**Hand-over after the visit to the robotics teaching and research lab**

The lab wants a six-axis industrial arm on a wheeled base that drives itself between benches. Students program it, and a technician services it with hand tools. Other technical universities want the same: 30 a year.

**Arm**
- Carries 6 kg, with its centre up to 100 mm ahead of the tool face.
- Reaches 653 mm from its waist axis to the wrist centre.
- Picks from 900 mm benches with a 100 mm gripper pointing down, 250 mm beyond the vehicle's foremost point.
- Returns to a point within 0.05 mm.
- Takes the lab's grippers: ISO 9409-1-31.5-4-M5, two double-acting air functions, eight signal wires.
- The technician can renew one joint's wiring without stripping the whole arm.

**Vehicle**
- At most 950 mm wide and 1200 mm long with the arm folded, and 210 kg, for the lift.
- Turns round in a 1.5 m corridor.
- Drives at 1 m/s, crosses 30 mm door sills, and clears 80 mm.
- Works for 1.5 hours at 900 W away from the mains. The lab's chargers are 48 V. At a bench the arm also runs from 230 V.
- Offers 12 V and network outside, and a place in front for a sensor of up to 2 kg.
- Used in dry labs and on paved yards, at 5 to 35 °C.

**Safety**
- Emergency stop to ISO 13850, within the operator's reach wherever he stands.
- A trapped person can be freed with the main supply dead.

**Cost**
- Works cost of €40,000 each, with all tooling written off over the first 30.

We have milling, turning, sheet metal, sawing, welding and printing in house. Foundries, moulders, forges, extruders, gear cutters, rubber and plastics firms, platers, painters and the usual component dealers supply us.

---

**What 6 kg at full stretch asks**

1. **Link lengths.** The shoulder lies 75 mm ahead of the waist axis, the upper arm is 270 mm, and the forearm runs 295 mm with a 90 mm offset at the elbow. That gives 75 + 270 + √(295² + 90²) = 653 mm. The tool face is 80 mm further on.

2. **Torque, axis by axis.** The payload weighs 59 N. Link masses are estimates.
   - J1 carries no weight on a level floor. Its bearing takes 258 N m of tilt, against about 105 N m with the arm stretched.
   - J2: 59 N × 0.758 m = 45 N m from the payload, and about 87 N m with the links, of 105 rated. The brake holds 1.3 × 120 = 156 N m.
   - J3: 59 × 0.488 = 29 N m, plus about 14 from elbow housing, forearm and wrist, of 48 rated.
   - J4: 59 × 0.18 = 10.6 N m with the wrist bent square, of 17 rated.
   - J5: the same 10.6 N m, and about 11 with the wrist's own weight, of 12 rated and 33.6 peak. Its belt runs from 20 to 24 teeth; with 20 on both pulleys only 10 would be rated. That costs a sixth of the speed.
   - J6: 5.4 N m rated allows a load centre 5.4 / 59 = 92 mm off the axis.

3. **Strain wave reducers on servo motors.** Planetary gearheads cost less, but even one arc minute of backlash at the waist moves a tool face 733 mm away by 0.2 mm. The brief allows 0.05 mm.

**Getting motors and wires through the joints**

4. **Large motors on the joint axes, small ones beside them.** J1 to J3 have motor, plate and reducer in one line, so each drive is built on the bench and goes in as a unit. The J4 motor stands below its axis and drives by belt, which leaves a hollow shaft for the wires. The J5 and J6 motors sit back in the forearm. Mounted at the wrist, they would add their weight at the longest lever.

5. **Wiring inside, in one set per joint.** An outside hose is cheaper, but it snags on bench edges. The lines roll in loops round the J1 to J3 reducers and twist through a 16.6 mm guard tube at J4. Brackets with plugs in turret, upper arm and elbow part the harness, so that one joint's set can be renewed.

6. **A one-sided upper arm, closed by a cover.** An open channel is weak in torsion when J1 accelerates. Sixteen M6 screws and two 8 mm dowels make cover and arm one closed section.

**Seven castings for thirty robots**

7. **Sand-cast A356 links.** Milled from solid, the forearm needs a block of 233 × 102 × 82 mm, or 5.3 kg, and its motor room widens behind the openings, where a cutter hardly reaches. Metal dies would have to be paid off over 30 robots. Sand patterns cost far less, so the cost aim decides. The process asks for 1.2° of draft, cored rooms and 2.5 mm of stock on machined faces.

**A base that turns where it stands**

8. **Four driven wheels without steering.** Steered wheels cannot turn on the spot without a steering drive at each. Two driven wheels with 200 mm castors fail at the sill: a 30 mm step asks a push of 1.02 times the castors' load. If they carry half the weight, that is 0.51 of the total, while the driven half can push 0.375 at a friction of 0.75. On 350 mm wheels the factor is 0.68, or 0.34 of the total.

9. **Short wheelbase, wide track: 450 and 700 mm.** Turning drags the tyres sideways. At 210 kg, evenly spread, each wheel needs 515 N × 0.75 × 225/350 × 0.175 m = 43 N m, of 45 rated. The friction is assumed; the 65 N m peak covers one of up to 1.1. A 550 mm wheelbase would need 53.

10. **Separate wheel bearings.** A 25 mm axle runs in two 6005 bearings in a turned housing, so the gearmotor gives torque and does not carry the wheel.

**Carrying the arm, and power for it**

11. **A welded steel tub under an aluminium deck.** The 3 mm tub holds posts and two 12 mm rails. The arm's riser bolts through the deck into these rails, so under the arm the deck only has to be clamped. The riser lifts the shoulder from 845 to 955 mm, above the bench top, and holds the arm cable's spare length.

12. **Battery at the rear.** Its 14 kg sits 523 mm behind the front axle and gives 72 N m against the 48 N m with which a payload stretched forward tips the base. At 48 V and 30 Ah it holds 1440 Wh. An inverter feeds the arm's 230 V controller, which can change over to the mains.

13. **Flat skirt panels.** Eight laser-cut facets on twelve bent brackets need no mould. The cost aim decides here too.

14. **Three stops and a release.** Buttons on the rear skirt and the controller's lid, and a radio stop that the operator carries, each cut drive power through two channels. All brakes then close. A separate 24 V battery with a selector and a hold-to-run button opens those of one arm axis, or of all four wheels, at a time.

**Making**
- Links: cast, milled, painted. Bores that share an axis are cut in one set-up where their position matters.
- Motor plates of J1 to J3, wheel hubs, axles, bearing housings: turned, with pilots that centre their neighbours.
- Body, brackets, trays, case: laser cut and bent, so each is of one thickness.
- Elbow rear cover, forearm covers, harness trough and sleeves: PA12 powder printing, which needs no draft.
- Bought: motors, reducers, bearings, belts, mitre gears, wheels, gearmotors, battery and electrical units.

**Assembly and service**
1. Weld and coat the tub and the riser.
2. Fit gearmotors, hubs and wheels, then the electrical tray. Wire it from above, and add deck and controller.
3. Build the arm upward from its base as far as the upper arm. Elbow, forearm and wrist are built on the bench and screwed on as one. Each joint's lines go in with that joint.
4. Bolt the arm to the riser and the riser to the rails. Slide in the battery, which plugs itself in.
5. For service, the tray draws out to the rear once the battery and the tray's two fixing screws are out, the skirt panels and bay covers are off and the outgoing leads are unplugged.

**Check against the brief**
- Payload 6 kg at 100 mm: carried at rest, not yet shown in motion. J5 is the tightest, with 11 N m against 10 × 24 / 20 = 12 rated, on estimated masses; its mean torque over a working cycle has to be worked out. Its reducer is ordered for 12 N m rated and 34 peak.
- Reach: met, 653 mm.
- Bench picking: met. The wrist reaches 639 mm from the waist, which is 365 mm beyond the bumper and 275 mm beyond the parked mains lead.
- Return within 0.05 mm: to be tested.
- Tool face: met, four M5 on 31.5 mm. Air: met, three double-acting functions. Signals: met, ten contacts.
- Wiring renewed by joint: met by layout, but at J1 to J3 the arm beyond the joint must first come off in one piece, and for J1 the base must also leave the riser. The time is to be tested.
- Width: met, about 840 mm. Length: met, about 1.1 m over the parked lead.
- Mass: 165 kg was allotted, and the pieces add up to an estimated 187 kg, or 196 kg with the larger battery. That leaves 14 kg below the limit, too little to call met on an estimate: the weights of bought parts and larger pack have to be confirmed, and the robot weighed.
- Corridor: met, with a turning circle of about 1.16 m.
- Speed: met, 1.3 m/s. Clearance: met, 100 mm. Sills: to be tested. Driving itself between benches: not shown, since sensor and navigation program aren't in the model yet; the lab must name the sensor.
- Running time: missed, with a new battery too. 1440 / 900 = 1.6 h holds only if the whole charge can be used and the 900 W include the inverter's losses, and it leaves little for an ageing battery: worn to 80%, it lasts 1.28 h. With a tenth lost in the inverter and a tenth of the charge left unused, even a new one lasts 1440 × 0.9 × 0.9 / 900 = 1.3 h. The pack must grow to 50 Ah. A worn one then lasts 2400 × 0.8 × 0.9 × 0.9 / 900 = 1.7 h; that adds about 9 kg, and its room has to be worked out.
- 12 V and network: met, a socket for each at both front corners. Sensor shelf: met, since 2 kg at its front edge, 86 mm out, stresses the 4 mm steel by under 2 N/mm². 48 V charging: the socket is there, but the lab must say whether its chargers suit LiFePO4. 230 V: met. The lead has a moulded CEE 7/7 plug, since a student must not have to fit one to bare cores. The change-over switch keeps its pins dead while the inverter feeds the arm.
- Temperature and yard use: to be tested. The bay is vented, so the robot stays out of rain.
- Stops to ISO 13850: to be tested. Freeing a person: the release battery opens the brakes without the main supply, but the force needed to push the joints back through their reducers is to be tested. The arm must be supported before J2 or J3 is opened. Relays in the servo amplifiers short all six motors' windings whenever drive power is off, so that an arm left unsupported sinks slowly instead of falling on the person; how fast it sinks, and how much harder the joints then are to push back, is to be tested.
- Cost: not costed. Pieces and tooling have to be priced against the €40,000 before release. Sand patterns, flat panels and printed covers serve it.

Two points stay open. J4 has no hard stop, so only the controller protects its wires from overtwisting, and nothing does while its brake is released by hand: it needs a travelling stop. J1's acceleration must be limited to spare J2's bearing, and the limit is still to be calculated. I accept these trade-offs: the controller case blocks low work to the rear, and J1 cannot enter a narrow sector above its connector.

**A battery too small**

The model that follows still lacks the larger battery and J4's travelling stop. Its release waits for both.

design.py (build123d, millimetres) builds the pieces and their assembly, and ends with product, the parts list, where each made piece names the folder of its shop programs. Its other words: bodies: what moves as one, the first standing still; joins: how the copies of a body hold; joints: a tree, each at 0 in the pose drawn; couples: gears, screws, belts and cables; rolls: how it runs on the floor; cables: drawn only; order: each copy with the way it comes from, and how far; show: about six seconds of the product at work; along: threaded on before the wire is fixed; yearly: how many are made in a year; spec: the ratings, loads, sizes and flows of such a product; drives: what moves each axis; tools: tool points with their payload; tolerances: datums, sizes and fits that matter, by piece. Part 1 of 6:

FILE: design.py
"""Mobile manipulator: a six-axis arm of 653 mm reach on a four-wheel skid-steer platform."""

import math
from collections import namedtuple
from functools import cache, partial

from build123d import *


def polar(radius, angle):
    return radius * math.cos(math.radians(angle)), radius * math.sin(math.radians(angle))


def circle_of(pcd, count, start=0):
    return [polar(pcd / 2, start + 360 * k / count) for k in range(count)]


def corners(length, width, x=0, y=0):
    return [(x + i * length / 2, y + j * width / 2) for i, j in ((1, 1), (-1, 1), (-1, -1), (1, -1))]


# ---------------------------------------------------------------- axes and pose
DECK_Z, RISER_H = 510, 110
SHOULDER_X, SHOULDER_Z = 75, 335
UPPER_ARM_L, ELBOW_OFFSET, FOREARM_L, FLANGE_X = 270, 90, 295, 80
POSE = {"J1": 172, "J2": -61.5, "J3": 142.5, "J4": 3, "J5": 29, "J6": 0}
# Each range is that of the axis alone; the controller also keeps the links from meeting
LIMITS = {"J1": (-172, 172), "J2": (-100, 135), "J3": (-119, 166), "J4": (-190, 190), "J5": (-120, 120), "J6": (-360, 360)}
TRACK, WHEELBASE, TYRE_D, TYRE_W = 700, 450, 350, 140
FRONT_AXLE_Y, MIDDLE_Y = -20, 240  # from the waist axis

# ---------------------------------------------------------------- skins of the arm
STOCK = 2.5  # on cast faces that are machined
SEAM = 2  # between two links
SLOPE = math.tan(math.radians(1.2))  # draft

FOOT_W, FOOT_H, FOOT_R, FOOT_PITCH = 194, 20, 16, 160
FOOT_RELIEF_W, FOOT_RELIEF_H, FOOT_SEAT, FOOT_PAD = 82, 4, 17.5, 30
BASE_H, BASE_WALL, BAND_D, BAND_H = 194, 8, 206, 10
BASE_FLANK = [(95, 0), (96, 90), (99, 165), (102, BASE_H)]  # radius, height
BOX_X, BOX_W, BOX_Z0, BOX_Z1 = 135, 120, 6, 113
STOP_R, STOP_LUG_W, STOP_LUG_H, STRIKER_W, J1_BUFFER = 116, 24, 24, 11, (12.8, 21, 8)

# Rows of a loft: place along it, the two ends across it, half width along Y, fullness (2 is an ellipse).
TURRET_Z = BASE_H + SEAM
# The turret's rows end with the share by which their rear is pinched: the neck runs out into a rib on the dome.
# The skirt's foot is drawn in, so that it passes the stop's sleeve as cast
TURRET_ROWS = [(TURRET_Z - STOCK, -103, 103, 103, 2, 0), (220, -104, 104, 104, 2, 0), (232, -100, 100, 99, 2, 0), (241, -92, 96, 85, 2.1, 0.1),
               (250, -80, 97, 68, 2.4, 0.6), (265, -60, 102, 57, 2.8, 0.55), (285, -36, 108, 51, 3, 0.35), (310, -8, 112, 46, 3, 0.1),
               (345, 28, 114, 40, 3, 0)]
TURRET_ROOM_ROWS = [(226, -62, 62, 62, 2, 0), (238, -68, 72, 62, 2.1, 0.3), (250, -66, 86, 57, 2.4, 0.65), (265, -50, 95, 50, 2.8, 0.65),
                    (285, -26, 101, 44, 3, 0.45), (310, 2, 104, 39, 3, 0.15), (340, 34, 106, 34, 3, 0)]
SHOULDER_BARREL = [(-146, 64), (0, 68.5), (64, 67)]  # y, radius
ELBOW_BARREL = [(-68, 64), (0, 67.5), (118, 65)]
COVER_D, COVER_T, COVER_PCD, COVER_GAP = 122, 3, 111, 0.7

ARM_LEAN, ARM_FACE_Y, ARM_DEPTH, ARM_WALL = 11, 85, 30, 7
ARM_SPAN = UPPER_ARM_L / math.cos(math.radians(ARM_LEAN))
# Outlines of the upper arm: height over its inner face, shoulder radius, front and rear flank at the middle, elbow radius.
ARM_ROWS = [(0, 80, 40, 33, 68), (14, 85, 69, 40, 71.5), (ARM_DEPTH + STOCK, 88, 91, 46, 76)]
HUB_RADII = {"J2": 76, "J3": 65.5}
ARM_COVER_H, ARM_COVER_WALL = 24, 4
PAD_W, PAD_L, PAD_H, PAD_PLACES = 38, 28, 2.5, (114, 180)
FLANK_BOSS, FLANK_BOSS_AT, FLANK_BOSS_H = (26, 34), (220, 77), 18

HOUSING_X0, HOUSING_X1 = -60, 107
TOP_PAD_L, TOP_PAD_W, TOP_PAD_Z = 44, 28, 143
HOUSING_ROWS = [(HOUSING_X0 - STOCK, 51, 136, 49, 4), (-30, 45, 140, 51, 4.5), (0, 41, 141, 52, 5), (50, 39, 141, 52, 5),
                (HOUSING_X1 + STOCK, 39, 141, 52, 5)]
REAR_COVER_ROWS = [(-107, 80, 108, 20, 2.6), (-104, 70, 117, 31, 3), (-96, 62, 124, 40, 3.4), (-82, 56, 131, 46, 3.8),
                   (HOUSING_X0, 51, 136, 49, 4)]

FOREARM_X0, FOREARM_H, NOSE_R = 110, 102, 48
CHEEK_IN, CHEEK_OUT, THROAT_X, THROAT_R, CROWN = 33, 41, 229, 14, 2
SIDE_COVER_ROWS = [(0, CROWN), (6, 4), (12, 9.5), (17, 17)]  # height over the cheek, inset of the outline
SIDE_COVER_WALL, SIDE_COVER_CREASE, SIDE_COVER_DROP = 2, 154, 6
WRIST_R, WRIST_HALF, WRIST_NOSE_D, WRIST_NOSE_X = 37, 31.5, 62, 52
PORT_X, PORT_Z, PORT_L, PORT_W, PORT_T, SIGNAL_X = 189, 50.5, 56, 40, 2, 178
AIR_PORT_X, AIR_PORT_PITCH, AIR_BOSS, AIR_BOSS_H, BARB_H = 204, 8.5, (18, 35), 6, 7
TAG_SIZE, CABLE_TAG_SIZE, TAG_T, TIE_R, BOOT_TIE_R = (46, 86), (28, 90), 0.5, 9.5, 15.2
EYE_ANGLE, EYE_R, EYE_Z, EYE_PITCH, EYE_BOSS = -101, 107, 220, 30, 21

# ---------------------------------------------------------------- drives of the arm
FIT = 0.04  # play of a pilot, taken off the male side
SEAT_FIT = 0.1  # play of a plate in its link
PRESS = 0.02  # interference of a large bearing's outer ring
FLOAT = 0.3  # by which a shaft or lip stays short, so that a stack is clamped at one place only
LEAD_IN = 0.5
PITCH = {3: 0.5, 4: 0.7, 5: 0.8, 6: 1, 8: 1.25, 10: 1.5, 12: 1.75}
CLEAR = {3: 3.4, 4: 4.5, 5: 5.5, 6: 6.6, 8: 9, 10: 11}

# Strain wave units. z = 0 is the back of the flange, and the output looks along +z; the harness's well reaches back from there.
Reducer = namedtuple("Reducer", "size od flange body body_h out_d out_h out_t cup pilot pilot_h pcd count screw "
                                "out_pcd out_count out_screw out_bore grams seat chamber cable_r well mouth", defaults=(0, 0, 0, 0, 1.5))
# The waist has the hat type, whose bearing carries a tilting moment of 258 N m.
HAT_25 = Reducer("25 hat", 110, 26, 85, 32, 85, 46, 14, 61, 67, 3, 102, 12, 4, 75, 12, 4, 0, (300, 620, 480, 230, 200), 84, 160, 60.5, 44)
SIZE_25 = Reducer("25", 107, 10, 86, 43, 63, 46, 14, 61, 67, 3, 96, 10, 5, 42, 8, 8, 20, (420, 600, 240, 90, 150), 84, 127, 58, 39)
SIZE_20 = Reducer("20", 93, 10, 72, 35, 52, 38, 12, 50, 56, 3, 82, 8, 5, 32, 8, 6, 14, (330, 330, 160, 55, 105), 93, 116, 52.5, 49)
FLAT_17 = Reducer("17 flat", 70, 5, 56, 19, 46, 22, 8, 43, 0, 0, 63, 8, 3, 24, 6, 4, 16, (190, 60, 85, 30, 75), mouth=5.1)
SIZE_14 = Reducer("14", 64, 12, 62, 18, 41, 16, 7, 35, 46, 14, 55, 8, 3, 13.5, 6, 3, 8, (330, 55, 70, 25, 48), mouth=-12)
OUTPUT_GAP = 1  # least room between a unit's turning output ring and its fixed circular spline
J4_OD, J4_BODY, J4_PILOT, J4_L, J4_CUP, J4_BORE, J4_SHAFT, J4_OUT_PILOT = 80, 62, 40, 32, 43, 19, 25, 44
J4_GRAMS = (190, 240, 135, 160, 150)
J4_PCD, J4_OUT_PCD, J4_OUT_GRIP, J4_CHAMBER, J4_SEAL_T, J4_PILOT_DEPTH = 52, 72, 18, 88, 4, 4.5
J4_TUBE_D, J4_TUBE_BORE, J4_TUBE_FLANGE, J4_TUBE_X = 18.2, 16.6, 36, 50  # the harness's guard in the hollow shaft
DOWEL_D, DOWEL_IN, STOP_DOWEL_D, STOP_DOWEL_IN = 4, 4, 6, 8  # a pin clocks each output, and one locks each stop block
SHEAR_DOWEL_D, SHEAR_DOWEL_IN = 8, 10  # two in the upper arm's seam, two under the riser
CENTRING_D, CENTRING_H = 12, 2.5  # the pin in the wrist on which J5's output is centred

# Servo motors, all with brakes. z = 0 is the flange, and the shaft looks along +z. The small ones are ordered with short, tapped shafts;
# the large ones have the catalogue's keyed 14 mm shaft, and come with their maker's oil seal.
Servo = namedtuple("Servo", "name frame pilot pilot_h pcd screw flange stator brake encoder rotor journal shoulder shaft tip key end_screw grams holds")
SERVO_J1 = SERVO_J2 = Servo("400 W", 60, 50, 3, 70, 4, 7, 76, 35, 22, 34, 15, -4, 14, 30, 5, 5, 1750, 1.3)
SERVO_J3 = SERVO_J2._replace(name="200 W", stator=62, grams=1300)
SERVO_J4 = Servo("80 W", 40, 30, 2.5, 46, 4, 5, 52, 26, 18, 22, 10, 3.5, 8, 11.3, 2, 3, 600, 0.32)
SERVO_WRIST = SERVO_J4._replace(name="50 W", stator=38, grams=500)
MOTOR_KEY_L, MOTOR_SEAL = 20, (14, 24, 6)
O_RING_CORD, O_RING_SEAT = 1.5, (54, 1.2)  # round a large motor's pilot, squeezed by a fifth
PLUG = PLUG_W, _, PLUG_H = 16, 10, 7  # its leads leave by the ends, so that it passes the J4 guard tube lengthwise

J1_Z, J2_Y, J3_Y, J4_X, J5_Y = 158, 42, 108, FOREARM_X0 - J4_L, 43  # the reducers' flanges
PLATE_T, SPIGOT_H, BULKHEAD_T, J4_BULKHEAD_T, HUB_FLOOR = 14, 4, 14, 10, 10
BARREL_WALL, HOUSING_WALL, BOX_WALL, FOREARM_BACK_T, FOREARM_CEILING = 6, 5, 12, 9, 43
MOTOR_WINDOW, MOTOR_CUP, REAR_FACE_Z = 64, 80, 42
OUTPUT_PLATE_D, OUTPUT_RECESS, TURRET_PCD = 172, 2, 148
BASE_FLOOR, TURRET_SEAT_Z = J1_Z - HAT_25.well, J1_Z + HAT_25.out_h + HUB_FLOOR
UPPER_ARM_HUBS = [(0, SIZE_25, J2_Y), (UPPER_ARM_L, SIZE_20, J3_Y)]
SLOT_W, SLOT_ARC = 10, 80  # the harness's way round a reducer, which its plugs pass
LINER_SLIT, LINER_H, LINER_SQUEEZE, LINER_SUNK = 2.8, 8, 0.6, 3
# Middles of the slots that it enters and leaves by; the two face each other at mid travel.
SLOT_ANGLES = {"J1": (90, 270), "J2": (37.5, -20), "J3": (46.5, 20)}
SLEEVE_T, SLEEVE_FIT, SLEEVE_PLAY, TROUGH_W, TROUGH_FLOOR, TROUGH_PCD, LOOP_BEND = 1.2, 0.3, 0.5, 4.8, 1.5, 144, 11
# End stops: half angles of the fixed sector's foot and tooth and of the upper arm's block over its buffers, the block's height,
# the buffers' thickness, and the angles of the block's screws.
Stop = namedtuple("Stop", "size foot tooth block block_h buffer screws")
STOPS = {"J2": Stop(SIZE_25, 79, 25, 37, 24.5, 8, (10, 21.5)), "J3": Stop(SIZE_20, 75, 13, 24, 16.5, 5, (11,))}
STOP_W, SECTOR_FOOT, TOOTH_GRIP, BLOCK_GRIP, BUFFER_W = 9.5, 4, 28, 9.4, 9
ACCESS_D = 12  # the plugged hole over a wave generator's screw
LEAD_HOLE_D = 20  # for the small grommets
BELT_PITCH, BELT_W, BELT_T, CORD_DEPTH, GROOVE_W, GROOVE_DEPTH = 3, 6, 1.2, 0.38, 2, 1.25
SMALL_TEETH, J5_TEETH, LARGE_TEETH, PULLEY_W, PULLEY_RIM_D, PULLEY_RIM_T, PULLEY_HUB_D, PULLEY_HUB_L = 20, 24, 36, 7, 22, 1, 31, 8
J4_CENTRES, J5_CENTRES, J6_CENTRES = 35, 94.5, 136.5
J4_MOTOR_X, FLAT_PLATE_T, WRIST_TAKE_UP = 48, 2, 4
J4_MOTOR_SCREWS, J4_RIB = [(-29, 71), (29, 71)], (26, 8)  # the plate swings about the second
J4_SWING, J4_JACK_AT = (-2.5, 11), (37, 87)  # degrees from tight to slack; where the jack screw bears on the plate's arm
BELT_WINDOW_D, BELT_WINDOW_AT, HOUSING_SIDE = 32, (27, 100), HOUSING_ROWS[-1][3]
WRIST_PLATE_SCREWS = corners(24, 74)
WINDOW_X, WINDOW_L, WINDOW_H = 179, 88, 66
TRUNNION_BEARING, SHAFT_BEARING = (50, 62, 6), (8, 16, 5)  # 6710, 688
TRUNNION_Y, TRUNNION_L, TRUNNION_PCD, GEAR_ROOM_D, WRIST_WALL = 43, 22, 41, 32, 6
MITRE_TEETH, MITRE_BACK, MITRE_HUB, MITRE_BORE, MITRE_SCREW = 20, 20, 16, 6, 16.5  # module 1
# ISO 9409-1-31.5-4-M5
FLANGE_D, FLANGE_PCD, FLANGE_RECESS, FLANGE_FLOOR = 40, 31.5, 20, 3
FLANGE_T = FLANGE_X - WRIST_NOSE_X - SIZE_14.out_h
# The cover closes the upper arm's section against J1's torque: M6 screws at 8 kN and two dowels, on bare faces.
ARM_FRONT_SCREWS = [(15, 76), (65, 69), (115, 63), (165, 60), (215, 60), (258, 63)]
ARM_REAR_SCREWS = [(15, -75), (65, -53), (115, -36), (165, -34), (215, -44), (262, -62)]
ARM_COVER_SCREWS = [(-56, 54), (-56, -54), *ARM_FRONT_SCREWS, *ARM_REAR_SCREWS, (ARM_SPAN + 56, 28), (ARM_SPAN + 48, -41)]
ARM_COVER_DOWELS = [(190, 60), (90, -43)]
# The harness: two nests of loose, greased lines, from the outermost in. The leads are torsion-rated robot cable with thin ETFE cores:
# 4 mm holds 4 x 0.34 and 2 x 0.14 mm2, or three screened pairs; 3.2 mm holds five to seven cores of 0.14 mm2; the earth is 1.5 mm2.
# The tubes are polyurethane 4 x 2.5; the direct line runs as two of them side by side, since a 6 mm tube would not roll with the leads.
TUBE_D = 4
NESTS = ({"J2": 4, "J3": 4, "J4": 3.2, "J5": 3.2, "J6": 3.2, "air A": TUBE_D, "air B": TUBE_D},
         {"encoders": 4, "valves": 3.2, "tool A": 3.2, "tool B": 3.2, "earth": 3, "valve air": TUBE_D})
LINE_DS = {"J1": 4, **NESTS[0], **NESTS[1]}
# It parts at a bracket in turret, upper arm and elbow, so that each joint has a set of its own.
LINK_LINES = {"Power": ("J6", "J5", "J4", "J3"), "Signal": ("encoders", "valves", "tool A", "tool B")}
LINK_XS, UNION_XS = {"Power": -16.5, "Signal": 16.5}, {"air A": -14, "air B": 0, "valve air": 14}
LINK_PLUG, LINK_NOSE, LINK_TAIL, LINK_LANE, LINK_DROP = (28, 7, 10), 3, 13, 6.5, 8.5
UNION_HOLE, UNION_L, UNION_DROP = 5, 9, 17.5
STRAP_PITCH, STRAP_W, STRAP_T, APRON_W, APRON_H, APRON_Y = 84, 11, 1.5, 68, 22.5, -9
BARREL_SEAT, BARREL_EARTH_ANGLES = 8, {"turret": 270, "elbow": 90}  # the stud stands opposite the motor's plugs
ARM_SEAT, ARM_BRACKET_AT, ARM_EARTH_AT = 22, (140, 13), (88, 50)
ARM_BRACKET_SCREWS = [(ARM_BRACKET_AT[0], ARM_BRACKET_AT[1] + side * STRAP_PITCH / 2) for side in (1, -1)]
BASE_EARTH_ANGLE, FOREARM_EARTH_AT = POSE["J1"] - 150, (127, 26)
GUIDE_AT, GUIDE_BORE, GUIDE_SCREWS, TWIST_LOOP_X, TWIST_LOOP_Y = (14, 96), 26, [(-18, 125), (18, 125)], -95, -34
VALVE_SIZE, VALVE_AT, VALVE_SCREWS, VALVE_SEAT, VALVE_PITCH = (44, 36, 20), (146, 2), [(129, 2), (143, 2)], 49.5, 12
# A pin sets the zero of each wrist axis: laid in two grooves across J4's seam, put through the near cheek into the wrist at J5,
# and at J6 through a gauge that sits on the tool flange's pin hole.
J4_ZERO_AT, J5_ZERO_R, J6_ZERO_X = (30, -49), 35, 32
SIDE_COVER_SCREWS = [(116, 42), (116, -42), (235, 41), (235, -41), (FOREARM_L + 40, 0)]
SIDE_COVER_SEAT, ARM_COVER_SEAT, REAR_COVER_SEAT = 5, 10, 4
REAR_SCREW_Z, REAR_NOTCH_X, REAR_BOSS_D, COVER_WELL_D = (59, 126), (-73, -80), 10, 6.6
BOX_Z, CONNECTOR_PLATE_T = (BOX_Z0 + BOX_Z1) / 2, 4
SOCKET_AT, SOCKET_FLANGE, SOCKET_PITCH, SOCKET_HOLE = (-4, 14), 57, 44.45, 44.5  # MS3102 shell 32
SOCKET_THREAD, SOCKET_FLANGE_T, MAIN_PLUG_L, MAIN_CABLE_D = 50.8, 2, 160, 20
AIR_INLETS, AIR_INLET_L, BOND_AT = [(-41.5, 2), (40, 30)], 8, (-38, -14)
BACKUP_BOARD, BACKUP_BOARD_AT, BACKUP_HOLES, BACKUP_SOCKET = (88, 28), (0, -24.5), [(-39.5, 0), (39.5, 0)], (29, 7)
CELL_AT, CELL_PEGS = (21, 3), [(18.25, -3), (-28.25, 9)]  # holder for an AA lithium cell
BOARD_T, STANDOFF_H = 1.6, 8

# ---------------------------------------------------------------- platform
DECK_T, DECK_END_Y, DECK_END_X, DECK_SIDE_Y, DECK_SIDE_X = 6, -181, 172, 34, 278  # the rear half mirrors the front
SKIRT_H, SKIRT_T, SKIRT_END_OUT, SKIRT_SIDE_OUT, SKIRT_GAP = 99, 3, 68, 78, 0.4
EDGE_BREAK = 0.3  # on the sheets' cut edges that a hand meets
BRACKET_W, BRACKET_T, BRACKET_PITCH, BRACKET_IN, BRACKET_DOWN, BRACKET_LEG = 42, 5, 25, 28, 16, 40
PANEL_HOLES, PANEL_HOLE_D = [(-34, -54), (50, -54)], 22.4
REAR_PANEL_HOLES = [(-135, -38), *[(x, -68) for x in (-45, 45, 135, -90)]]
TUB_W, TUB_L, TUB_Z0, TUB_Z1, TUB_T = 430, 750, 100, 372, 3
EAVE_Z, BAY_COVER_T, BAY_SCREW_YS, RAIL_SCREW_YS = 430, 2, (-310, 0, 310), (-150, 150)  # the covers over the tub's sides
DRAINS, LEAD_HOLES, BAY_FAN_Z = corners(390, 700, y=MIDDLE_Y) + [(0, MIDDLE_Y)], [(-105, 455), (105, 455)], 155
CABLE_WINDOW = (300, 28, 434)  # width, height and level in the rear wall
TUB_FRONT, TUB_REAR = MIDDLE_Y - TUB_L / 2 - TUB_T, MIDDLE_Y + TUB_L / 2 + TUB_T
RAIL_X, RAIL_W, RAIL_T, POST_W, POST_WALL = 155, 40, 12, 30, 2
RAIL_Z = DECK_Z - DECK_T - RAIL_T
POST_YS, TRAY_Z, RUNNER_W, RUNNER_T, KEEPER_W, KEEPER_T = (-110, 110, 340, 590), 308, 15, 3, 10, 4
SILL_Z, RIB_OFFSET = 228, 53  # a cross rib beside each axle; the battery's cradle lies on the rear one, level with the sill
CRADLE_T, CRADLE_SIDE, CRADLE_FRONT, SILL_SCREWS, SLIDE_PLAY = 2, 30, 363, [(-85, 208), (0, 208), (85, 208)], 1
OPENING_W, OPENING_H, HATCH_W, HATCH_Z0, HATCH_Z1 = 238, 174, 340, 216, 406
HATCH_SCREWS = corners(312, 150, y=311)
RISER_TOP_W, RISER_FOOT_W, RISER_L, RISER_TOP_T, RISER_LEG_T = 290, 366, 248, 8, 5
RISER_BOLTS = corners(2 * RAIL_X, 164)
RISER_DOWELS, RISER_WASHER, DRIVER_SLOT_W = circle_of(2 * RAIL_X, 2), (8.4, 21, 4), 20
RISER_BOND_AT = (22, -50)  # up the web from its foot, and along it
DECK_BOLTS = corners(2 * RAIL_X, 340, y=430)
FOOT_DOWELS = [(-55, 84), (-55, -84)]
NOSE_Z, NOSE_H, NOSE_T, NOSE_Y, NOSE_X, NOSE_CORNER_Y, SHELF_Z = 203, 45, 2, -224, 85, -188, 320
NOSE_SCREWS, LEDGE_T, LEDGE_W, SHELF_T = [(-174, -158), (174, -158)], 3, 30, 4
CLINCH_HOLE = {4: 5.4, 5: 6.4}
SCANNER_HOLE, SCANNER_SCREWS = (0, -200), [(-106, -194), (106, -194), (-36, -207), (134, -200)]
BUMPER_W, BUMPER_Y, BUMPER_Z, BUMPER_T, BAR_W, BAR_T, STRIP_T, STRIP_OUT = 414, -270, 154, 4, 20, 8, 5, 4
BUMPER_SCREWS = [(x, TUB_Z0 + 22) for x in (-110, -50, 50, 110)]  # in the front wall
BUMPER_WINDOWS = [(132, 19, [(0, -236)]), (25, 44, [(-135, -223), (135, -223)])]
BAR_SCREWS = [(x, BUMPER_Y + BAR_W / 2) for x in (-194, -169, 169, 194)]
AXLE_BEARING, AXLE_END_D, AXLE_END_L, AXLE_COLLAR = (25, 47, 12), 20, 35, 30  # 6005
CARRIER_D, CARRIER_FLANGE, CARRIER_T, CARRIER_L, CARRIER_PCD, INNER_BEARING_Z = 66, 130, 12, 84, 100, 10
HUB_D, HUB_FLANGE, HUB_T, HUB_FACE, WHEEL_PCD, RIM_T, RIM_D = 45, 90, 12, 130, 70, 4, 152
TREAD_PITCHES, KNOB_H, BEAD_W = 16, 6, 108
KEY_L, GEARMOTOR_L, GEARMOTOR_W = 28, 202, 80
CASE_X, CASE_Y, CASE_W, CASE_L, CASE_H, CASE_T, CASE_FEET_H = -48, 428, 470, 425, 147, 1.5, 10
CASE_FEET = corners(250, 360, x=-CASE_X)
CASE_SCREW_XS, CASE_SCREW_Z = (-210, 0, 210), 12
GLAND_AT, MAINS_LEAD_D, GROMMET_HOLE, GROMMET_AT, TERMINAL_H = (130, 60), 12, 30, (150, 5), 8
GLAND_SIZES = [(32, MAIN_CABLE_D, GLAND_AT), (20, MAINS_LEAD_D, (-130, 70))]  # thread, cable, place
EARTH_AT = {"pan": (-10, -160), "lid": (0, 110), "tray": (30, 57), "rib": (90, 208)}
FAN_X, FAN_Z, FAN_PITCH, BAY_FAN_PITCH, LID_STOP_AT = -132, 82, 105, 71.5, (34, 180)
RELEASE_AT = {"Release button": (140, 115), "Release selector": (190, 115)}  # in the lid's rear wall
GUARD_H, GUARD_T, GUARD_SCREWS = 168, 5, [(-40, 132), (90, 132), (220, 132)]
BATTERY_W, BATTERY_L, BATTERY_H = 230, 230, 170
BATTERY_PLUG, BATTERY_PLUG_Z, DOCK_PITCH, DOCK_WINDOW = (60, 24, 14), 20, 84, (50, 16)
TRAY_T, TRAY_LIP, TRAY_SCREWS, TRAY_STOPS = 3, 25, [(-90, -15), (90, -15)], [(-122, -30), (122, -30)]
POWER_BOARD, POWER_BOARD_AT, POWER_HOLES = (90, 60), (71, 97), corners(80, 50)
POWER_INLET, POWER_OUTLETS = (-39, 14), [(x, -15) for x in range(-4, 33, 12)]
# Electrical units: what is ordered, size, grams, places.
TRAY_UNITS = {
    "Inverter": ("sine inverter 48 V to 230 V 2 kVA with 30 mA residual current breaker", (230, 160, 85), 4200, [(0, 272)]),
    "Computer": ("fanless computer 12 V 40 W with radio link and network switch", (140, 110, 50), 1100, [(-46, 125)]),
    "Converter": ("DC-DC converter 48 V to 12 V 8 A", (90, 55, 30), 350, [(71, 159)]),
    "Contactor": ("DC contactor 48 V 100 A with pre-charge and mirror contact, coil 12 V with suppressor", (55, 45, 55), 400, [(-86, 35), (-26, 35)]),
    "Fuse block": ("fuse block 58 V with bus bars, 60 A, 2 x 30 A and 2 x 5 A", (160, 45, 35), 360, [(-35, -25)]),
    "Safety relay": ("two-channel safety relay 12 V with three stop inputs, monitored reset and feedback loop", (100, 24, 70), 220, [(62, 32)]),
    "Stop receiver": ("two-channel radio emergency stop receiver 12 V, with its hand transmitter", (60, 45, 30), 150, [(82, -25)]),
    "Wheel driver": ("twin brushless driver 48 V 2 x 20 A with safe torque off, 24 V brake outputs and a release input to them", (100, 55, 35), 450,
                     [(-57, -88), (57, -88)]),
}
CASE_UNITS = {
    "Servo amplifier": ("AC servo amplifier module 200 V 400 W 8.5 A peak with brake output and dynamic brake relay, closed without drive power", (40, 140, 90), 800,
                        [(x, 97) for x in range(-175, 126, 60)]),
    "Terminal block": ("terminal block 54 ways 250 V 13 A with earth terminal and six diode terminals", (44, 50, 75), 250, [(178, GLAND_AT[0])]),
    "Controller supply": ("power unit 230 V 2 kVA with change-over switch, filter, 30 mA breaker, earth stud, stop contactor and 24 V 5 A, "
                          "and a braking chopper with its 50 ohm 100 W resistor and thermal cut-out",
                          (170, 130, 85), 3200, [(-110, -80)]),
    "Motion computer": ("six-axis motion controller 24 V with 12 V encoder bus and stop inputs", (150, 130, 55), 1200, [(80, -80)]),
    "IO module": ("bus I/O module 24 V with 16 protected outputs of 0.5 A and 8 inputs", (60, 90, 40), 180, [(195, -62)]),
    "Standby converter": ("isolated DC-DC converter 48 V to 24 V 5 A with a decoupled second input", (70, 48, 38), 220, [(42, -178)]),
    "Release battery": ("LiFePO4 buffer battery 24 V 1.5 Ah with charger, protection, thermistor and 5 A fuse", (76, 48, 76), 450, [(122, -178)]),
}


# ================================================================ modelling helpers
ADD, CUT = Mode.ADD, Mode.SUBTRACT


def across_x(x, way=1, y=0, z=0):
    """The plane at x that looks along way * X; its own x is Y."""
    return Plane((x, y, z), x_dir=(0, 1, 0), z_dir=(way, 0, 0))


def across_y(y, way=1, x=0, z=0):
    """The plane at y that looks along way * Y; its own x is X."""
    return Plane((x, y, z), x_dir=(1, 0, 0), z_dir=(0, way, 0))


def across_z(z, way=1, x=0, y=0):
    """The plane at z that looks along way * Z; its own x is X."""
    return Plane((x, y, z), x_dir=(1, 0, 0), z_dir=(0, 0, way))


def arm_plane(height):
    """A plane parallel to the upper arm's leaning inner face, with its origin on the shoulder axis and its x toward the elbow."""
    along, out = polar(1, ARM_LEAN)
    return Plane((0, ARM_FACE_Y + height / along, 0), x_dir=(0, out, along), z_dir=(0, along, -out))


def outline(points, plane=Plane.XY):
    return plane * Face(Wire.make_polygon([(*p, 0) for p in points]))


def turned(profile, plane=Plane.XY, mode=ADD):
    """Revolves a profile of (diameter, height) about the plane's normal."""
    section = plane * outline([(d / 2, z) for d, z in profile], Plane.XZ)
    revolve(section, Axis(plane.origin, plane.z_dir), mode=mode)


def ring(bore, outside, z0, z1, plane=Plane.XY, mode=ADD):
    turned([(bore, z0), (outside, z0), (outside, z1), (bore, z1)], plane, mode)


def rods(d, z0, z1, at=((0, 0),), plane=Plane.XY, mode=ADD):
    with BuildSketch(plane.offset(z0)) as sketch:
        with Locations(*at):
            Circle(d / 2)
    extrude(sketch.sketch, z1 - z0, dir=plane.z_dir, mode=mode)


def pads(length, width, z0, z1, radius=0, at=((0, 0),), plane=Plane.XY, mode=ADD, taper=0):
    with BuildSketch(plane.offset(z0)) as sketch:
        with Locations(*at):
            RectangleRounded(length, width, radius) if radius else Rectangle(length, width)
    extrude(sketch.sketch, z1 - z0, dir=plane.z_dir, taper=taper, mode=mode)


def parted_pad(length, width, z0, z1, radius, plane, mode=ADD):
    """A pad whose long sides have draft from a parting across their middle."""
    bulge = width / 2 + length / 2 * SLOPE
    a, b, c, d = corners(length, width)
    with BuildSketch(plane.offset(z0)) as sketch:
        Polygon(a, (0, bulge), b, c, (0, -bulge), d, align=None)
        fillet([v for v in sketch.vertices() if abs(v.X) > 1], radius)
    extrude(sketch.sketch, z1 - z0, dir=plane.z_dir, mode=mode)


def prism(points, z0, z1, plane=Plane.XY, mode=ADD):
    extrude(outline(points, plane.offset(z0)), z1 - z0, dir=plane.z_dir, mode=mode)


def face_off(plane, size=400):
    """Takes the stock off a cast face."""
    rods(size, 0, 2 * STOCK, plane=plane, mode=CUT)


def evenly(rows, count):
    """Rows at even steps, on curves that pass through the given ones without overshooting."""
    steps = [math.hypot(b[0] - a[0], max(abs(v - u) for u, v in zip(a[1:4], b[1:4]))) for a, b in zip(rows, rows[1:])]
    rates = [[(v - u) / h for u, v in zip(a, b)] for a, b, h in zip(rows, rows[1:], steps)]
    inner = [[2 * p * q / (p + q) if p * q > 0 else 0 for p, q in zip(a, b)] for a, b in zip(rates, rates[1:])]
    slopes, out = [rates[0], *inner, rates[-1]], []
    for i in range(count):
        s, k = i * sum(steps) / (count - 1), 0
        while k < len(steps) - 1 and s > steps[k]:
            s, k = s - steps[k], k + 1
        t, h = s / steps[k], steps[k]
        out.append([(1 + 2 * t) * (1 - t) ** 2 * a + t * (1 - t) ** 2 * h * p + t * t * (3 - 2 * t) * b + t * t * (t - 1) * h * q
                    for a, b, p, q in zip(rows[k], rows[k + 1], slopes[k], slopes[k + 1])])
    return out


def flowing(rows, along, count=12):
    """A smooth solid along "X" or "Z" through rows of superellipses, symmetric about y = 0."""
    sections = []
    for place, low, high, half, fullness, *pinch in evenly(rows, count):
        points = []
        for c, s in circle_of(2, 32):
            reach = (abs(c) ** fullness + abs(s) ** fullness) ** (-1 / fullness)
            y = half * s * reach * (1 - sum(pinch) * min(c * reach, 0) ** 2)
            u = (low + high) / 2 + ((high - low) / 2 - SLOPE * abs(y) * (along == "X")) * c * reach
            points.append(Vector(place, y, u) if along == "X" else Vector(u, y, place))
        sections.append(Wire([Edge.make_spline(points, periodic=True, parameters=list(range(33)))]))
    return Solid.make_loft(sections)


def inset(rows, wall):
    return [(place, low + wall, high - wall, half - wall, fullness) for place, low, high, half, fullness in rows]


def barrel(rows, x=0, z=0, seam=90):
    """A joint's bowed barrel about Y, with draft from the parting at y = 0 and stock on both ends."""
    (y0, r0), (_, r1), (y2, r2) = rows

    def flank(end, radius):
        bow = (r1 - radius - SLOPE * abs(end)) / end ** 2
        return [(r1 - SLOPE * (y - 1) - bow * y * y, math.copysign(y, end)) for y in (4, 12, 32, abs(end) + STOCK)]

    with BuildSketch(Plane((x, 0, z), x_dir=(1, 0, 0), z_dir=(0, 0, 1)).rotated((0, seam, 0))) as section:
        with BuildLine():
            side = Spline(*flank(y0, r0)[::-1], (r1, 0), *flank(y2, r2))
            Polyline(side @ 1, (0, y2 + STOCK), (0, y0 - STOCK), side @ 0)
        make_face()
    revolve(section.sketch, Axis((x, 0, z), (0, 1, 0)))


def blend(part, radius):
    """Fillets the line where a lofted body runs into a barrel."""
    lofted, round_ = ([e for f in part.faces().filter_by(kind) for e in f.edges()] for kind in (GeomType.BSPLINE, GeomType.REVOLUTION))
    fillet([e for e in lofted if any(e.is_same(other) for other in round_)], radius)


def bent_strip(points, thickness, width, plane, radius=None):
    """Bent sheet from its middle line, drawn on the plane and reaching half the width to each side."""
    with BuildSketch(plane) as section:
        with BuildLine():
            FilletPolyline(*points, radius=(radius or thickness) + thickness / 2)
        trace(line_width=thickness)
    extrude(section.sketch, width / 2, dir=plane.z_dir, both=True)


def brushed(blank, thickness):
    """Thin sheet with both edges of its outline broken; that is done with a brush while it is still flat."""
    with BuildPart() as sheet:
        add(blank)
        rims = [e for f in sheet.faces() if 2 * f.area > thickness * f.outer_wire().length for e in f.outer_wire().edges()]
        chamfer([e for e in rims if sum(map(e.is_same, rims)) == 1 and e.length > 2 * EDGE_BREAK], EDGE_BREAK)
    return sheet.part


def keyway(bore, width, z0, z1):
    """A hub's keyway to DIN 6885."""
    pads(keyway_top(bore, width), width, z0, z1, at=[(keyway_top(bore, width) / 2, 0)], mode=CUT)


def keyway_top(bore, width):
    return bore / 2 + {2: 1, 5: 2.3, 6: 2.8, 8: 3.3}[width]


# A machined feature, sunk from its plane. kind: drill, tap, ream, sink (flat bottom), pocket (milled round), bore (a seat),
# slot (between two points) or arc (a harness slot: radius and middle angle).
Cut = namedtuple("Cut", "kind plane d depth at", defaults=([(0, 0)],))


def pilot_depth(cut):
    """How deep the drill's full diameter goes."""
    return cut.depth + {"tap": 3 * PITCH.get(cut.d, 0), "ream": 1}.get(cut.kind, 0)


def pilot_d(cut):
    return {"tap": round(cut.d - PITCH.get(cut.d, 0), 1), "ream": round(cut.d - 0.2, 1)}.get(cut.kind, cut.d)


def machine(cuts, mode=CUT):
    for cut in cuts.values():
        if cut.kind in ("slot", "arc"):
            with BuildSketch(cut.plane) as slot:
                if cut.kind == "arc":
                    SlotArc(Edge.make_circle(cut.at[0], start_angle=cut.at[1] - SLOT_ARC / 2, end_angle=cut.at[1] + SLOT_ARC / 2), cut.d)
                else:
                    SlotCenterPoint((Vector(cut.at[0]) + Vector(cut.at[1])) / 2, cut.at[1], cut.d)
            extrude(slot.sketch, cut.depth, dir=-cut.plane.z_dir, mode=mode)
            continue
        mouth = [(cut.d + 2 * LEAD_IN, 0), (cut.d, -LEAD_IN)] if cut.kind == "bore" else [(cut.d, 0)]
        floor = [(0, -cut.depth)]
        if cut.kind in ("drill", "tap", "ream"):
            step = [] if cut.kind == "drill" else [(pilot_d(cut), -cut.depth), (pilot_d(cut), -pilot_depth(cut))]
            floor = [*step, (0, -pilot_depth(cut) - pilot_d(cut) / 2 * math.tan(math.radians(20)))]
        section = outline([(d / 2, z) for d, z in [(0, 0), *mouth, (cut.d, -cut.depth), *floor]], Plane.XZ)
        with Locations(*spots(cut)):
            add(Solid.revolve(section, 360, Axis.Z), mode=mode)


def spots(cut, lift=0):
    """The places of a pattern's holes, lifted off its plane."""
    return [cut.plane.location * Pos(x, y, lift) for x, y in cut.at]


# ================================================================ machined features of the links
def flange_holes(size):
    return circle_of(size.pcd, size.count, 22.5 if size is SIZE_20 else 0)


def output_holes(size):
    return circle_of(size.out_pcd, size.out_count, 180 / size.out_count)


def output_dowel(size):
    return [(4.5 - size.out_d / 2, 0)]


def dowel_hole(plane, at):
    return Cut("ream", plane, DOWEL_D, DOWEL_IN, at)


def block_screws(joint, middle=0):
    return [polar(STOPS[joint].size.pcd / 2, middle + side * angle) for side in (-1, 1) for angle in STOPS[joint].screws]


def block_angle(joint):
    """Where the stop block stands in the upper arm, seen from its inner side: opposite the sector at mid travel."""
    middle = sum(LIMITS[joint]) / 2
    return 180 + middle if joint == "J2" else 270 - middle


def drive_seat(size, face, mouth, slot_angle):
    """A barrel's seat for a motor plate; face is the reducer's flange, mouth the barrel's end above it."""
    floor = face.offset(-size.well)
    sunk = (size.seat == size.od) * SPIGOT_H
    return {"chamber": Cut("pocket", face.offset(mouth), size.chamber, mouth + size.well),
            "plate seat": Cut("bore", floor, size.seat, sunk or BULKHEAD_T + 1),
            "reducer screws": Cut("tap", floor.offset(-sunk), size.screw, BULKHEAD_T + 2, flange_holes(size)),
            "harness slot": Cut("arc", floor, SLOT_W, BULKHEAD_T + sunk + 5, (size.cable_r, slot_angle))}


def output_seat(joint, size, face_y, mouth_y, z):
    """The upper arm's cup over a reducer."""
    floor_y = face_y + size.out_h - OUTPUT_RECESS
    floor, through = across_y(floor_y, -1, z=z), HUB_FLOOR + STOCK + 1
    seat, back, stop_screws = floor.offset(-OUTPUT_RECESS), across_y(floor_y + BLOCK_GRIP, z=z), block_screws(joint, block_angle(joint))
    return {f"{joint} chamber": Cut("pocket", across_y(mouth_y, -1, z=z), size.chamber, floor_y - mouth_y),
            f"{joint} pilot": Cut("bore", floor, size.out_d, OUTPUT_RECESS),
            f"{joint} output screws": Cut("drill", seat, CLEAR[size.out_screw], through, output_holes(size)),
            f"{joint} access hole": Cut("tap", seat, ACCESS_D, through + 3),
            f"{joint} dowel": dowel_hole(seat, output_dowel(size)),
            f"{joint} stop screws": Cut("drill", floor, CLEAR[5], through, stop_screws),
            f"{joint} stop screw seats": Cut("sink", back.offset(3), 9, 3, [(x, -y) for x, y in stop_screws]),
            f"{joint} stop dowel": Cut("ream", floor, STOP_DOWEL_D, through, [polar(size.pcd / 2, block_angle(joint))]),
            f"{joint} harness slot": Cut("arc", floor, SLOT_W, through + 5, (size.cable_r, SLOT_ANGLES[joint][1]))}


def cover_seat(end, link):
    """A barrel's end: the rim in which its round cover lies flush, and behind it the seats of connector bracket and earth stud."""
    floor, ends, stud = end.offset(-COVER_T), circle_of(STRAP_PITCH, 2), [polar(STRAP_PITCH / 2, BARREL_EARTH_ANGLES[link])]
    return {"cover recess": Cut("pocket", end, COVER_D + 2 * COVER_GAP, COVER_T), "cover screws": Cut("tap", floor, 3, 8, COVER_SCREWS),
            "boss seats": Cut("sink", floor, 18, BARREL_SEAT, ends + stud), "bracket screws": Cut("tap", floor.offset(-BARREL_SEAT), 4, 8, ends),
            "earth stud": Cut("tap", floor.offset(-BARREL_SEAT), 4, 8.5, stud)}


def zero_groove(face, way):
    """Half of the groove across J4's seam, in the underside."""
    y, z = J4_ZERO_AT
    return Cut("slot", face, DOWEL_D, 6, [(y, way * (z - 5)), (y, way * z)])


ARM_RIM = arm_plane(ARM_DEPTH)
ARM_BOSSES = ARM_RIM.offset(ARM_SEAT - ARM_DEPTH)
BELT_WINDOW, J4_JACK = across_y(HOUSING_SIDE - 1, 1, *BELT_WINDOW_AT), across_y(HOUSING_SIDE, 1, J4_MOTOR_X + FLAT_PLATE_T / 2, J4_JACK_AT[1])
COVER_SCREWS = circle_of(COVER_PCD, 3, 90)
CONNECTOR_FACE = across_x(BOX_X, z=BOX_Z)
CONNECTOR_SCREWS = [*corners(BOX_W - BOX_WALL, BOX_Z1 - BOX_Z0 - BOX_WALL), *circle_of(BOX_Z1 - BOX_Z0 - BOX_WALL, 2, 90)]
EYE_FACE = Plane((*polar(EYE_R, EYE_ANGLE), EYE_Z), x_dir=(*polar(1, EYE_ANGLE + 90), 0), z_dir=(*polar(1, EYE_ANGLE), 0))
J4_SCREWS = [polar(J4_PCD / 2, angle) for angle in range(-15, 196, 30)]  # none behind the motor
SIGNAL_SCREWS = corners(24, 24, SIGNAL_X)
AIR_PORTS = [(AIR_PORT_X + (-1) ** k * AIR_PORT_PITCH / 2, k * AIR_PORT_PITCH / 2) for k in range(-3, 4)]
AIR_WINDOW = (AIR_BOSS[0] + 1, AIR_BOSS[1] + 1)
TROUGH_ANGLE = BASE_EARTH_ANGLE + 60
TROUGH_SCREWS, TURRET_DOWEL, J4_DOWEL = circle_of(TROUGH_PCD, 3, TROUGH_ANGLE), [(0, TURRET_PCD / 2)], [(-J4_OUT_PCD / 2, 0)]

BASE_CUTS = {
    **drive_seat(HAT_25, across_z(J1_Z), STOCK + 1 - HAT_25.well, SLOT_ANGLES["J1"][0]),
    "driver holes": Cut("drill", across_z(BASE_FLOOR + STOCK), 14, BULKHEAD_T + STOCK + 2, circle_of(TURRET_PCD, 6, POSE["J1"])),
    "trough screws": Cut("tap", across_z(BASE_FLOOR), 4, 8, TROUGH_SCREWS),
    "earth stud": Cut("tap", across_z(BASE_FLOOR), 4, 8, [polar(TROUGH_PCD / 2, BASE_EARTH_ANGLE)]),
    "stop bolt": Cut("tap", across_z(BASE_H), 8, 18, [(STOP_R, 0)]),
    "washer seats": Cut("sink", across_z(FOOT_SEAT + 3), 20.5, 3, corners(FOOT_PITCH, FOOT_PITCH)),
    "foot bolts": Cut("drill", across_z(0, -1), 12, FOOT_H + 1, corners(FOOT_PITCH, FOOT_PITCH)),
    "foot dowels": Cut("ream", across_z(0, -1), 6.1, 10, FOOT_DOWELS),
    "connector plate screws": Cut("tap", CONNECTOR_FACE, 4, 9, CONNECTOR_SCREWS),
}
TURRET_CUTS = {
    "output plate seat": Cut("bore", across_z(TURRET_Z, -1), OUTPUT_PLATE_D, TURRET_SEAT_Z - TURRET_Z),
    "output plate screws": Cut("tap", across_z(TURRET_SEAT_Z, -1), 6, 15, circle_of(TURRET_PCD, 6)),
    **drive_seat(SIZE_25, across_y(J2_Y, 1, SHOULDER_X, SHOULDER_Z), SHOULDER_BARREL[2][0] - J2_Y, SLOT_ANGLES["J2"][0]),
    "output plate dowel": dowel_hole(across_z(TURRET_SEAT_Z, -1), [(x, -y) for x, y in TURRET_DOWEL]),
    **cover_seat(across_y(SHOULDER_BARREL[0][0], -1, SHOULDER_X, SHOULDER_Z), "turret"),
    "eye bolts": Cut("tap", EYE_FACE, 8, 15, circle_of(EYE_PITCH, 2)),
    "index hole": Cut("drill", EYE_FACE, 4, 10, [(EYE_PITCH / 2 + 2, TURRET_Z + 6 - EYE_Z)]),
}
UPPER_ARM_CUTS = {
    **output_seat("J2", SIZE_25, J2_Y, SHOULDER_BARREL[2][0] + SEAM, 0),
    **output_seat("J3", SIZE_20, J3_Y, ELBOW_BARREL[2][0] + SEAM, UPPER_ARM_L),
    "cover screws": Cut("tap", ARM_RIM, 6, 11.5, ARM_COVER_SCREWS),
    "cover dowels": Cut("ream", ARM_RIM, SHEAR_DOWEL_D, SHEAR_DOWEL_IN, ARM_COVER_DOWELS),
    "boss seats": Cut("sink", ARM_RIM, 16, ARM_DEPTH - ARM_SEAT, [*ARM_BRACKET_SCREWS, ARM_EARTH_AT]),
    "bracket screws": Cut("tap", ARM_BOSSES, 4, 8, ARM_BRACKET_SCREWS),
    "earth stud": Cut("tap", ARM_BOSSES, 4, 8.5, [ARM_EARTH_AT]),
}

ARM_COVER_CUTS = {
    "screw seats": Cut("sink", across_z(ARM_COVER_H + 1), 11, ARM_COVER_H + 1 - ARM_COVER_SEAT, ARM_COVER_SCREWS),
    "screws": Cut("drill", across_z(ARM_COVER_SEAT), CLEAR[6], ARM_COVER_SEAT + 1, ARM_COVER_SCREWS),
    "dowels": Cut("ream", across_z(0, -1), SHEAR_DOWEL_D + FIT, SHEAR_DOWEL_IN + 1, [(x, -y) for x, y in ARM_COVER_DOWELS]),
}
ELBOW_CUTS = {
    **drive_seat(SIZE_20, across_y(J3_Y), ELBOW_BARREL[2][0] - J3_Y, SLOT_ANGLES["J3"][0]),
    "plug notch": Cut("slot", across_y(J3_Y - SIZE_20.well - SPIGOT_H), 20, BULKHEAD_T + 2, [(0, 20), (0, 34.5)]),
    **cover_seat(across_y(ELBOW_BARREL[0][0], -1), "elbow"),
    "J4 chamber": Cut("pocket", across_x(HOUSING_X1, z=ELBOW_OFFSET), J4_CHAMBER, HOUSING_X1 - J4_X),
    "J4 pilot": Cut("bore", across_x(J4_X, z=ELBOW_OFFSET), J4_PILOT, J4_BULKHEAD_T + 2.5),
    "J4 screws": Cut("drill", across_x(J4_X, z=ELBOW_OFFSET), CLEAR[3], J4_BULKHEAD_T + 2.5, J4_SCREWS),
    "J4 screw seats": Cut("sink", across_x(J4_X - J4_BULKHEAD_T - 3, -1, z=ELBOW_OFFSET), 10, 3, [(y, -z) for y, z in J4_SCREWS]),
    "J4 motor seats": Cut("sink", across_x(J4_MOTOR_X - 1, -1), 16, FLAT_PLATE_T + 1, [(y, -z) for y, z in J4_MOTOR_SCREWS]),
    "J4 motor screws": Cut("tap", across_x(J4_MOTOR_X + FLAT_PLATE_T, -1), 5, 10, [(y, -z) for y, z in J4_MOTOR_SCREWS]),
    "rear cover screws": Cut("tap", across_x(HOUSING_X0, -1), 3, 7, [(0, -z) for z in REAR_SCREW_Z]),
    "guide screws": Cut("tap", across_x(HOUSING_X0, -1), 3, 7, [(y, -z) for y, z in GUIDE_SCREWS]),
    "window seat": Cut("pocket", BELT_WINDOW.offset(2), BELT_WINDOW_D + 5, 2),
    "belt window": Cut("pocket", BELT_WINDOW, BELT_WINDOW_D, HOUSING_WALL + 2),
    "jack screw": Cut("tap", J4_JACK.offset(1), 5, 12),
    "J4 zero": zero_groove(across_x(HOUSING_X1, z=ELBOW_OFFSET), 1),
}
TURRET_SLOT, ELBOW_SLOT = (cuts.pop("harness slot") for cuts in (TURRET_CUTS, ELBOW_CUTS))  # too deep to mill, so cored
FOREARM_CUTS = {
    "J4 pilot": Cut("bore", across_x(FOREARM_X0, -1), J4_OUT_PILOT, J4_PILOT_DEPTH),
    "harness hole": Cut("bore", across_x(FOREARM_X0 + J4_PILOT_DEPTH, -1), J4_TUBE_FLANGE, FOREARM_BACK_T - 3),
    "J4 dowel": dowel_hole(across_x(FOREARM_X0, -1), J4_DOWEL),
    "J4 screws": Cut("tap", across_x(FOREARM_X0, -1), 3, 8, circle_of(J4_OUT_PCD, 12, 15)),
    "J5 flange seat": Cut("pocket", across_y(CHEEK_OUT, x=FOREARM_L), FLAT_17.od + 1, CHEEK_OUT - J5_Y + FLAT_17.flange),
    "J5 pilot": Cut("bore", across_y(J5_Y - FLAT_17.flange, x=FOREARM_L), FLAT_17.body, 9),
    "J5 screws": Cut("tap", across_y(J5_Y - FLAT_17.flange, x=FOREARM_L), 3, 9, flange_holes(FLAT_17)),
    "J5 plate screws": Cut("tap", across_y(CHEEK_OUT, x=FOREARM_L - J5_CENTRES), 3, 7.5, WRIST_PLATE_SCREWS),
    "far cover screws": Cut("tap", across_y(CHEEK_OUT), 3, 9, SIDE_COVER_SCREWS),
    "earth stud": Cut("tap", across_y(CHEEK_OUT), 4, 8, [FOREARM_EARTH_AT]),
    "bearing seat": Cut("bore", across_y(-CHEEK_OUT, -1, FOREARM_L), TRUNNION_BEARING[1] - PRESS, TRUNNION_BEARING[2]),
    "trunnion hole": Cut("pocket", across_y(TRUNNION_BEARING[2] - CHEEK_OUT, -1, FOREARM_L), TRUNNION_BEARING[1] - 3, 6),
    "J6 plate screws": Cut("tap", across_y(-CHEEK_OUT, -1, FOREARM_L - J6_CENTRES), 3, 7.5, WRIST_PLATE_SCREWS),
    "near cover screws": Cut("tap", across_y(-CHEEK_OUT, -1), 3, 9, SIDE_COVER_SCREWS),
    "signal socket": Cut("sink", across_z(PORT_Z), 20, 10, [(SIGNAL_X, 0)]),
    "signal socket screws": Cut("tap", across_z(PORT_Z), 3, 10, SIGNAL_SCREWS),
    "valve screw seats": Cut("sink", across_z(VALVE_SEAT + 2), 7, 2, VALVE_SCREWS),
    "valve screws": Cut("drill", across_z(VALVE_SEAT), CLEAR[3], VALVE_SEAT - FOREARM_CEILING + 1, VALVE_SCREWS),
    "J4 zero": zero_groove(across_x(FOREARM_X0, -1), -1),
    "J5 zero": Cut("ream", across_y(-CHEEK_OUT, -1, FOREARM_L), 3, CHEEK_OUT - CHEEK_IN + STOCK + 1, [(J5_ZERO_R, 0)]),
}
J5_OUT_Y = J5_Y - FLAT_17.out_h
WRIST_CUTS = {
    "J5 chamber": Cut("pocket", across_y(WRIST_HALF), FLAT_17.body + 2, WRIST_HALF - J5_OUT_Y - OUTPUT_RECESS),
    "J5 output seat": Cut("pocket", across_y(J5_OUT_Y + OUTPUT_RECESS), FLAT_17.out_d + 2, OUTPUT_RECESS),
    "J5 screws": Cut("drill", across_y(J5_OUT_Y), CLEAR[4], WRIST_WALL + 1, output_holes(FLAT_17)),
    "J5 dowel": dowel_hole(across_y(J5_OUT_Y), output_dowel(FLAT_17)),
    "gear room": Cut("bore", across_y(-WRIST_HALF, -1), GEAR_ROOM_D, WRIST_HALF + J5_OUT_Y - WRIST_WALL),
    "centring pin": Cut("ream", across_y(J5_OUT_Y - WRIST_WALL, -1), CENTRING_D, WRIST_WALL + OUTPUT_RECESS + STOCK + 1),
    "J5 zero": Cut("ream", across_y(-WRIST_HALF, -1), 3, 6, [(J5_ZERO_R, 0)]),
    "J6 zero": Cut("ream", across_z(-WRIST_NOSE_D / 2, -1), DOWEL_D, 6, [(J6_ZERO_X, 0)]),
    "trunnion screws": Cut("tap", across_y(-WRIST_HALF, -1), 3, 9.5, circle_of(TRUNNION_PCD, 4, 45)),
    "J6 pilot": Cut("bore", across_x(WRIST_NOSE_X), SIZE_14.pilot, SIZE_14.pilot_h + 1),
    "J6 shaft way": Cut("pocket", across_x(WRIST_NOSE_X - SIZE_14.pilot_h - 1), 26, 30),
    "J6 screws": Cut("tap", across_x(WRIST_NOSE_X), 3, 9, flange_holes(SIZE_14)),
}


# ================================================================ skins of the links, as cast
@cache
def base_skin():  # foot and box rise toward the parting
    with BuildPart() as skin:
        parted_pad(FOOT_W, FOOT_W, -STOCK, 2 * FOOT_H, FOOT_R, Plane.XY.rotated((0, 0, 90)))
        parted_pad(FOOT_W + 6, 2 * FOOT_H, -FOOT_W, FOOT_W, 1, across_x(0), Mode.INTERSECT)
        for x, y in corners(FOOT_W, FOOT_W):  # the corners' square pads are cast, and only the washers' seats machined
            floor = Plane((x, y, FOOT_SEAT + 1.5), x_dir=(1, 0, 0), z_dir=(0, math.copysign(SLOPE, y), 1))
            pads(2 * FOOT_PAD, 2 * FOOT_PAD, 0, 5, 6, plane=floor, mode=CUT)
        with BuildSketch(Plane.XZ):
            with BuildLine():
                flank = Spline(*BASE_FLANK)
                Polyline(flank @ 1, (0, BASE_H), (0, 0), flank @ 0)
            make_face()
        revolve(axis=Axis.Z)
        band = BASE_H - BAND_H
        turned([(0, band - 2), (BAND_D - 8, band - 2), (BAND_D, band), (BAND_D, BASE_H + STOCK), (0, BASE_H + STOCK)])
        parted_pad(BOX_W, BOX_Z1 - BOX_Z0, 0, BOX_X + STOCK, 6, across_x(0, z=BOX_Z))
        fillet([e for e in skin.faces().filter_by(GeomType.REVOLUTION).edges() if 2 * FOOT_H < e.center().Z < BOX_Z1 + 5], 10)
        pads(50, STOP_LUG_W, BASE_H - STOP_LUG_H, BASE_H + STOCK, 10, at=[(STOP_R + STOP_LUG_W / 2 - 25, 0)])
    return skin.part


@cache
def turret_skin():
    with BuildPart() as skin:
        add(flowing(TURRET_ROWS, "Z", 36))
        barrel(SHOULDER_BARREL, SHOULDER_X, SHOULDER_Z, seam=0)
        blend(skin, 10)
        lug = outline([(96, TURRET_Z - STOCK), (STOP_R + 6, TURRET_Z - STOCK), (STOP_R + 6, 210), (96, 230)], Plane.XZ)
        extrude(lug, STRIKER_W / 2, both=True, taper=3)
        with BuildSketch(EYE_FACE.offset(-14)) as boss:
            SlotCenterToCenter(EYE_PITCH, EYE_BOSS + 9)
        extrude(boss.sketch, 14 + STOCK, taper=18)
    return skin.part


def arm_outline(plane, shoulder, front, rear, elbow, less=0):
    """Two round ends and the flanks between them, waisted or bowed, drawn in by less."""
    with BuildSketch(plane) as sketch:
        with BuildLine():
            flanks = []
            for side, middle in ((1, front), (-1, rear)):
                turn = 0.8 * ((shoulder + elbow) / 2 - middle)
                start, end = polar(shoulder - less, side * (90 - turn)), polar(elbow - less, side * (90 + turn))
                flanks.append(Spline(start, (ARM_SPAN / 2 + 6, side * (middle - less)), (ARM_SPAN + end[0], end[1]),
                                     tangents=[polar(1, -side * turn), polar(1, side * turn)]))
            ThreePointArc(flanks[0] @ 0, (less - shoulder, 0), flanks[1] @ 0)
            ThreePointArc(flanks[0] @ 1, (ARM_SPAN + elbow - less, 0), flanks[1] @ 1)
        make_face()
    return sketch.sketch.face()


def flank_boss_outline(grow=0):
    with BuildSketch(arm_plane(ARM_DEPTH + STOCK)) as sketch:
        with Locations(FLANK_BOSS_AT):
            RectangleRounded(*[side + 2 * grow for side in FLANK_BOSS], 7 + grow)
    return sketch.sketch.face()


@cache
def upper_arm_skin():
    with BuildPart() as skin:
        loft([arm_outline(arm_plane(height), *row) for height, *row in ARM_ROWS])
        for z, y, radius in ((0, SHOULDER_BARREL[2][0] + SEAM, HUB_RADII["J2"]), (UPPER_ARM_L, ELBOW_BARREL[2][0] + SEAM, HUB_RADII["J3"])):
            turned([(0, -STOCK), (2 * radius - 5, -STOCK), (2 * radius, 2), (2 * radius + 3, 34), (0, 34)], across_y(y, z=z))
        inner_face = Plane(arm_plane(1).origin, arm_plane(1).x_dir, -arm_plane(1).z_dir)
        pads(PAD_L + 2, PAD_W + 2, 0, PAD_H + 1, 5, [(x, 0) for x in PAD_PLACES], inner_face, taper=20)
        extrude(flank_boss_outline(), -FLANK_BOSS_H, taper=ARM_LEAN + 3)
    return skin.part


@cache
def elbow_skin():
    with BuildPart() as skin:
        add(flowing(HOUSING_ROWS, "X", 8))
        barrel(ELBOW_BARREL)
        blend(skin, 9)
        parted_pad(TOP_PAD_W, 10, -TOP_PAD_L / 2, TOP_PAD_L / 2, 1.5, across_x(0, z=TOP_PAD_Z - 5))
    return skin.part


def forearm_outline(plane, less, start=FOREARM_X0):
    """The forearm seen from the side, drawn in by less."""
    with BuildSketch(plane) as sketch:
        with BuildLine():
            nose = ThreePointArc((FOREARM_L, less - NOSE_R), (FOREARM_L + NOSE_R - less, 0), (FOREARM_L, NOSE_R - less))
            Polyline(nose @ 1, (start, FOREARM_H / 2 - less), (start, less - FOREARM_H / 2), nose @ 0)
        make_face()
    return sketch.sketch.face()


@cache
def forearm_skin(ruled=False):
    with BuildPart() as skin:
        side = CHEEK_OUT + STOCK
        levels = (-side, -CHEEK_IN, 0, CHEEK_IN, side) if ruled else (-side, 0, side)
        loft([forearm_outline(across_y(y), CROWN * (y / side) ** 2, FOREARM_X0 - STOCK) for y in levels], ruled)
        parted_pad(PORT_W, PORT_L, 47, PORT_Z + STOCK, 4, across_z(0, x=PORT_X).rotated((0, 0, 90)))
    return skin.part


@cache
def wrist_skin():
    with BuildPart() as skin:
        side = WRIST_HALF + STOCK
        rods(2 * WRIST_R, -side, side, plane=across_y(0).rotated((0, 180, 0)))
        rods(WRIST_NOSE_D, 0, WRIST_NOSE_X + STOCK, plane=across_x(0))
    return skin.part


def arm_cover_body(less, start):
    """The upper arm's domed cover, or with less the room under it."""
    rim = ARM_ROWS[-1][1:]
    levels = [(start, less), (10, less + 2.5), (17 - less / 2, less + 7), (ARM_COVER_H - less, less / 2 + 16)]
    return Solid.make_loft([arm_outline(across_z(height), *rim, drawn_in).outer_wire() for height, drawn_in in levels])
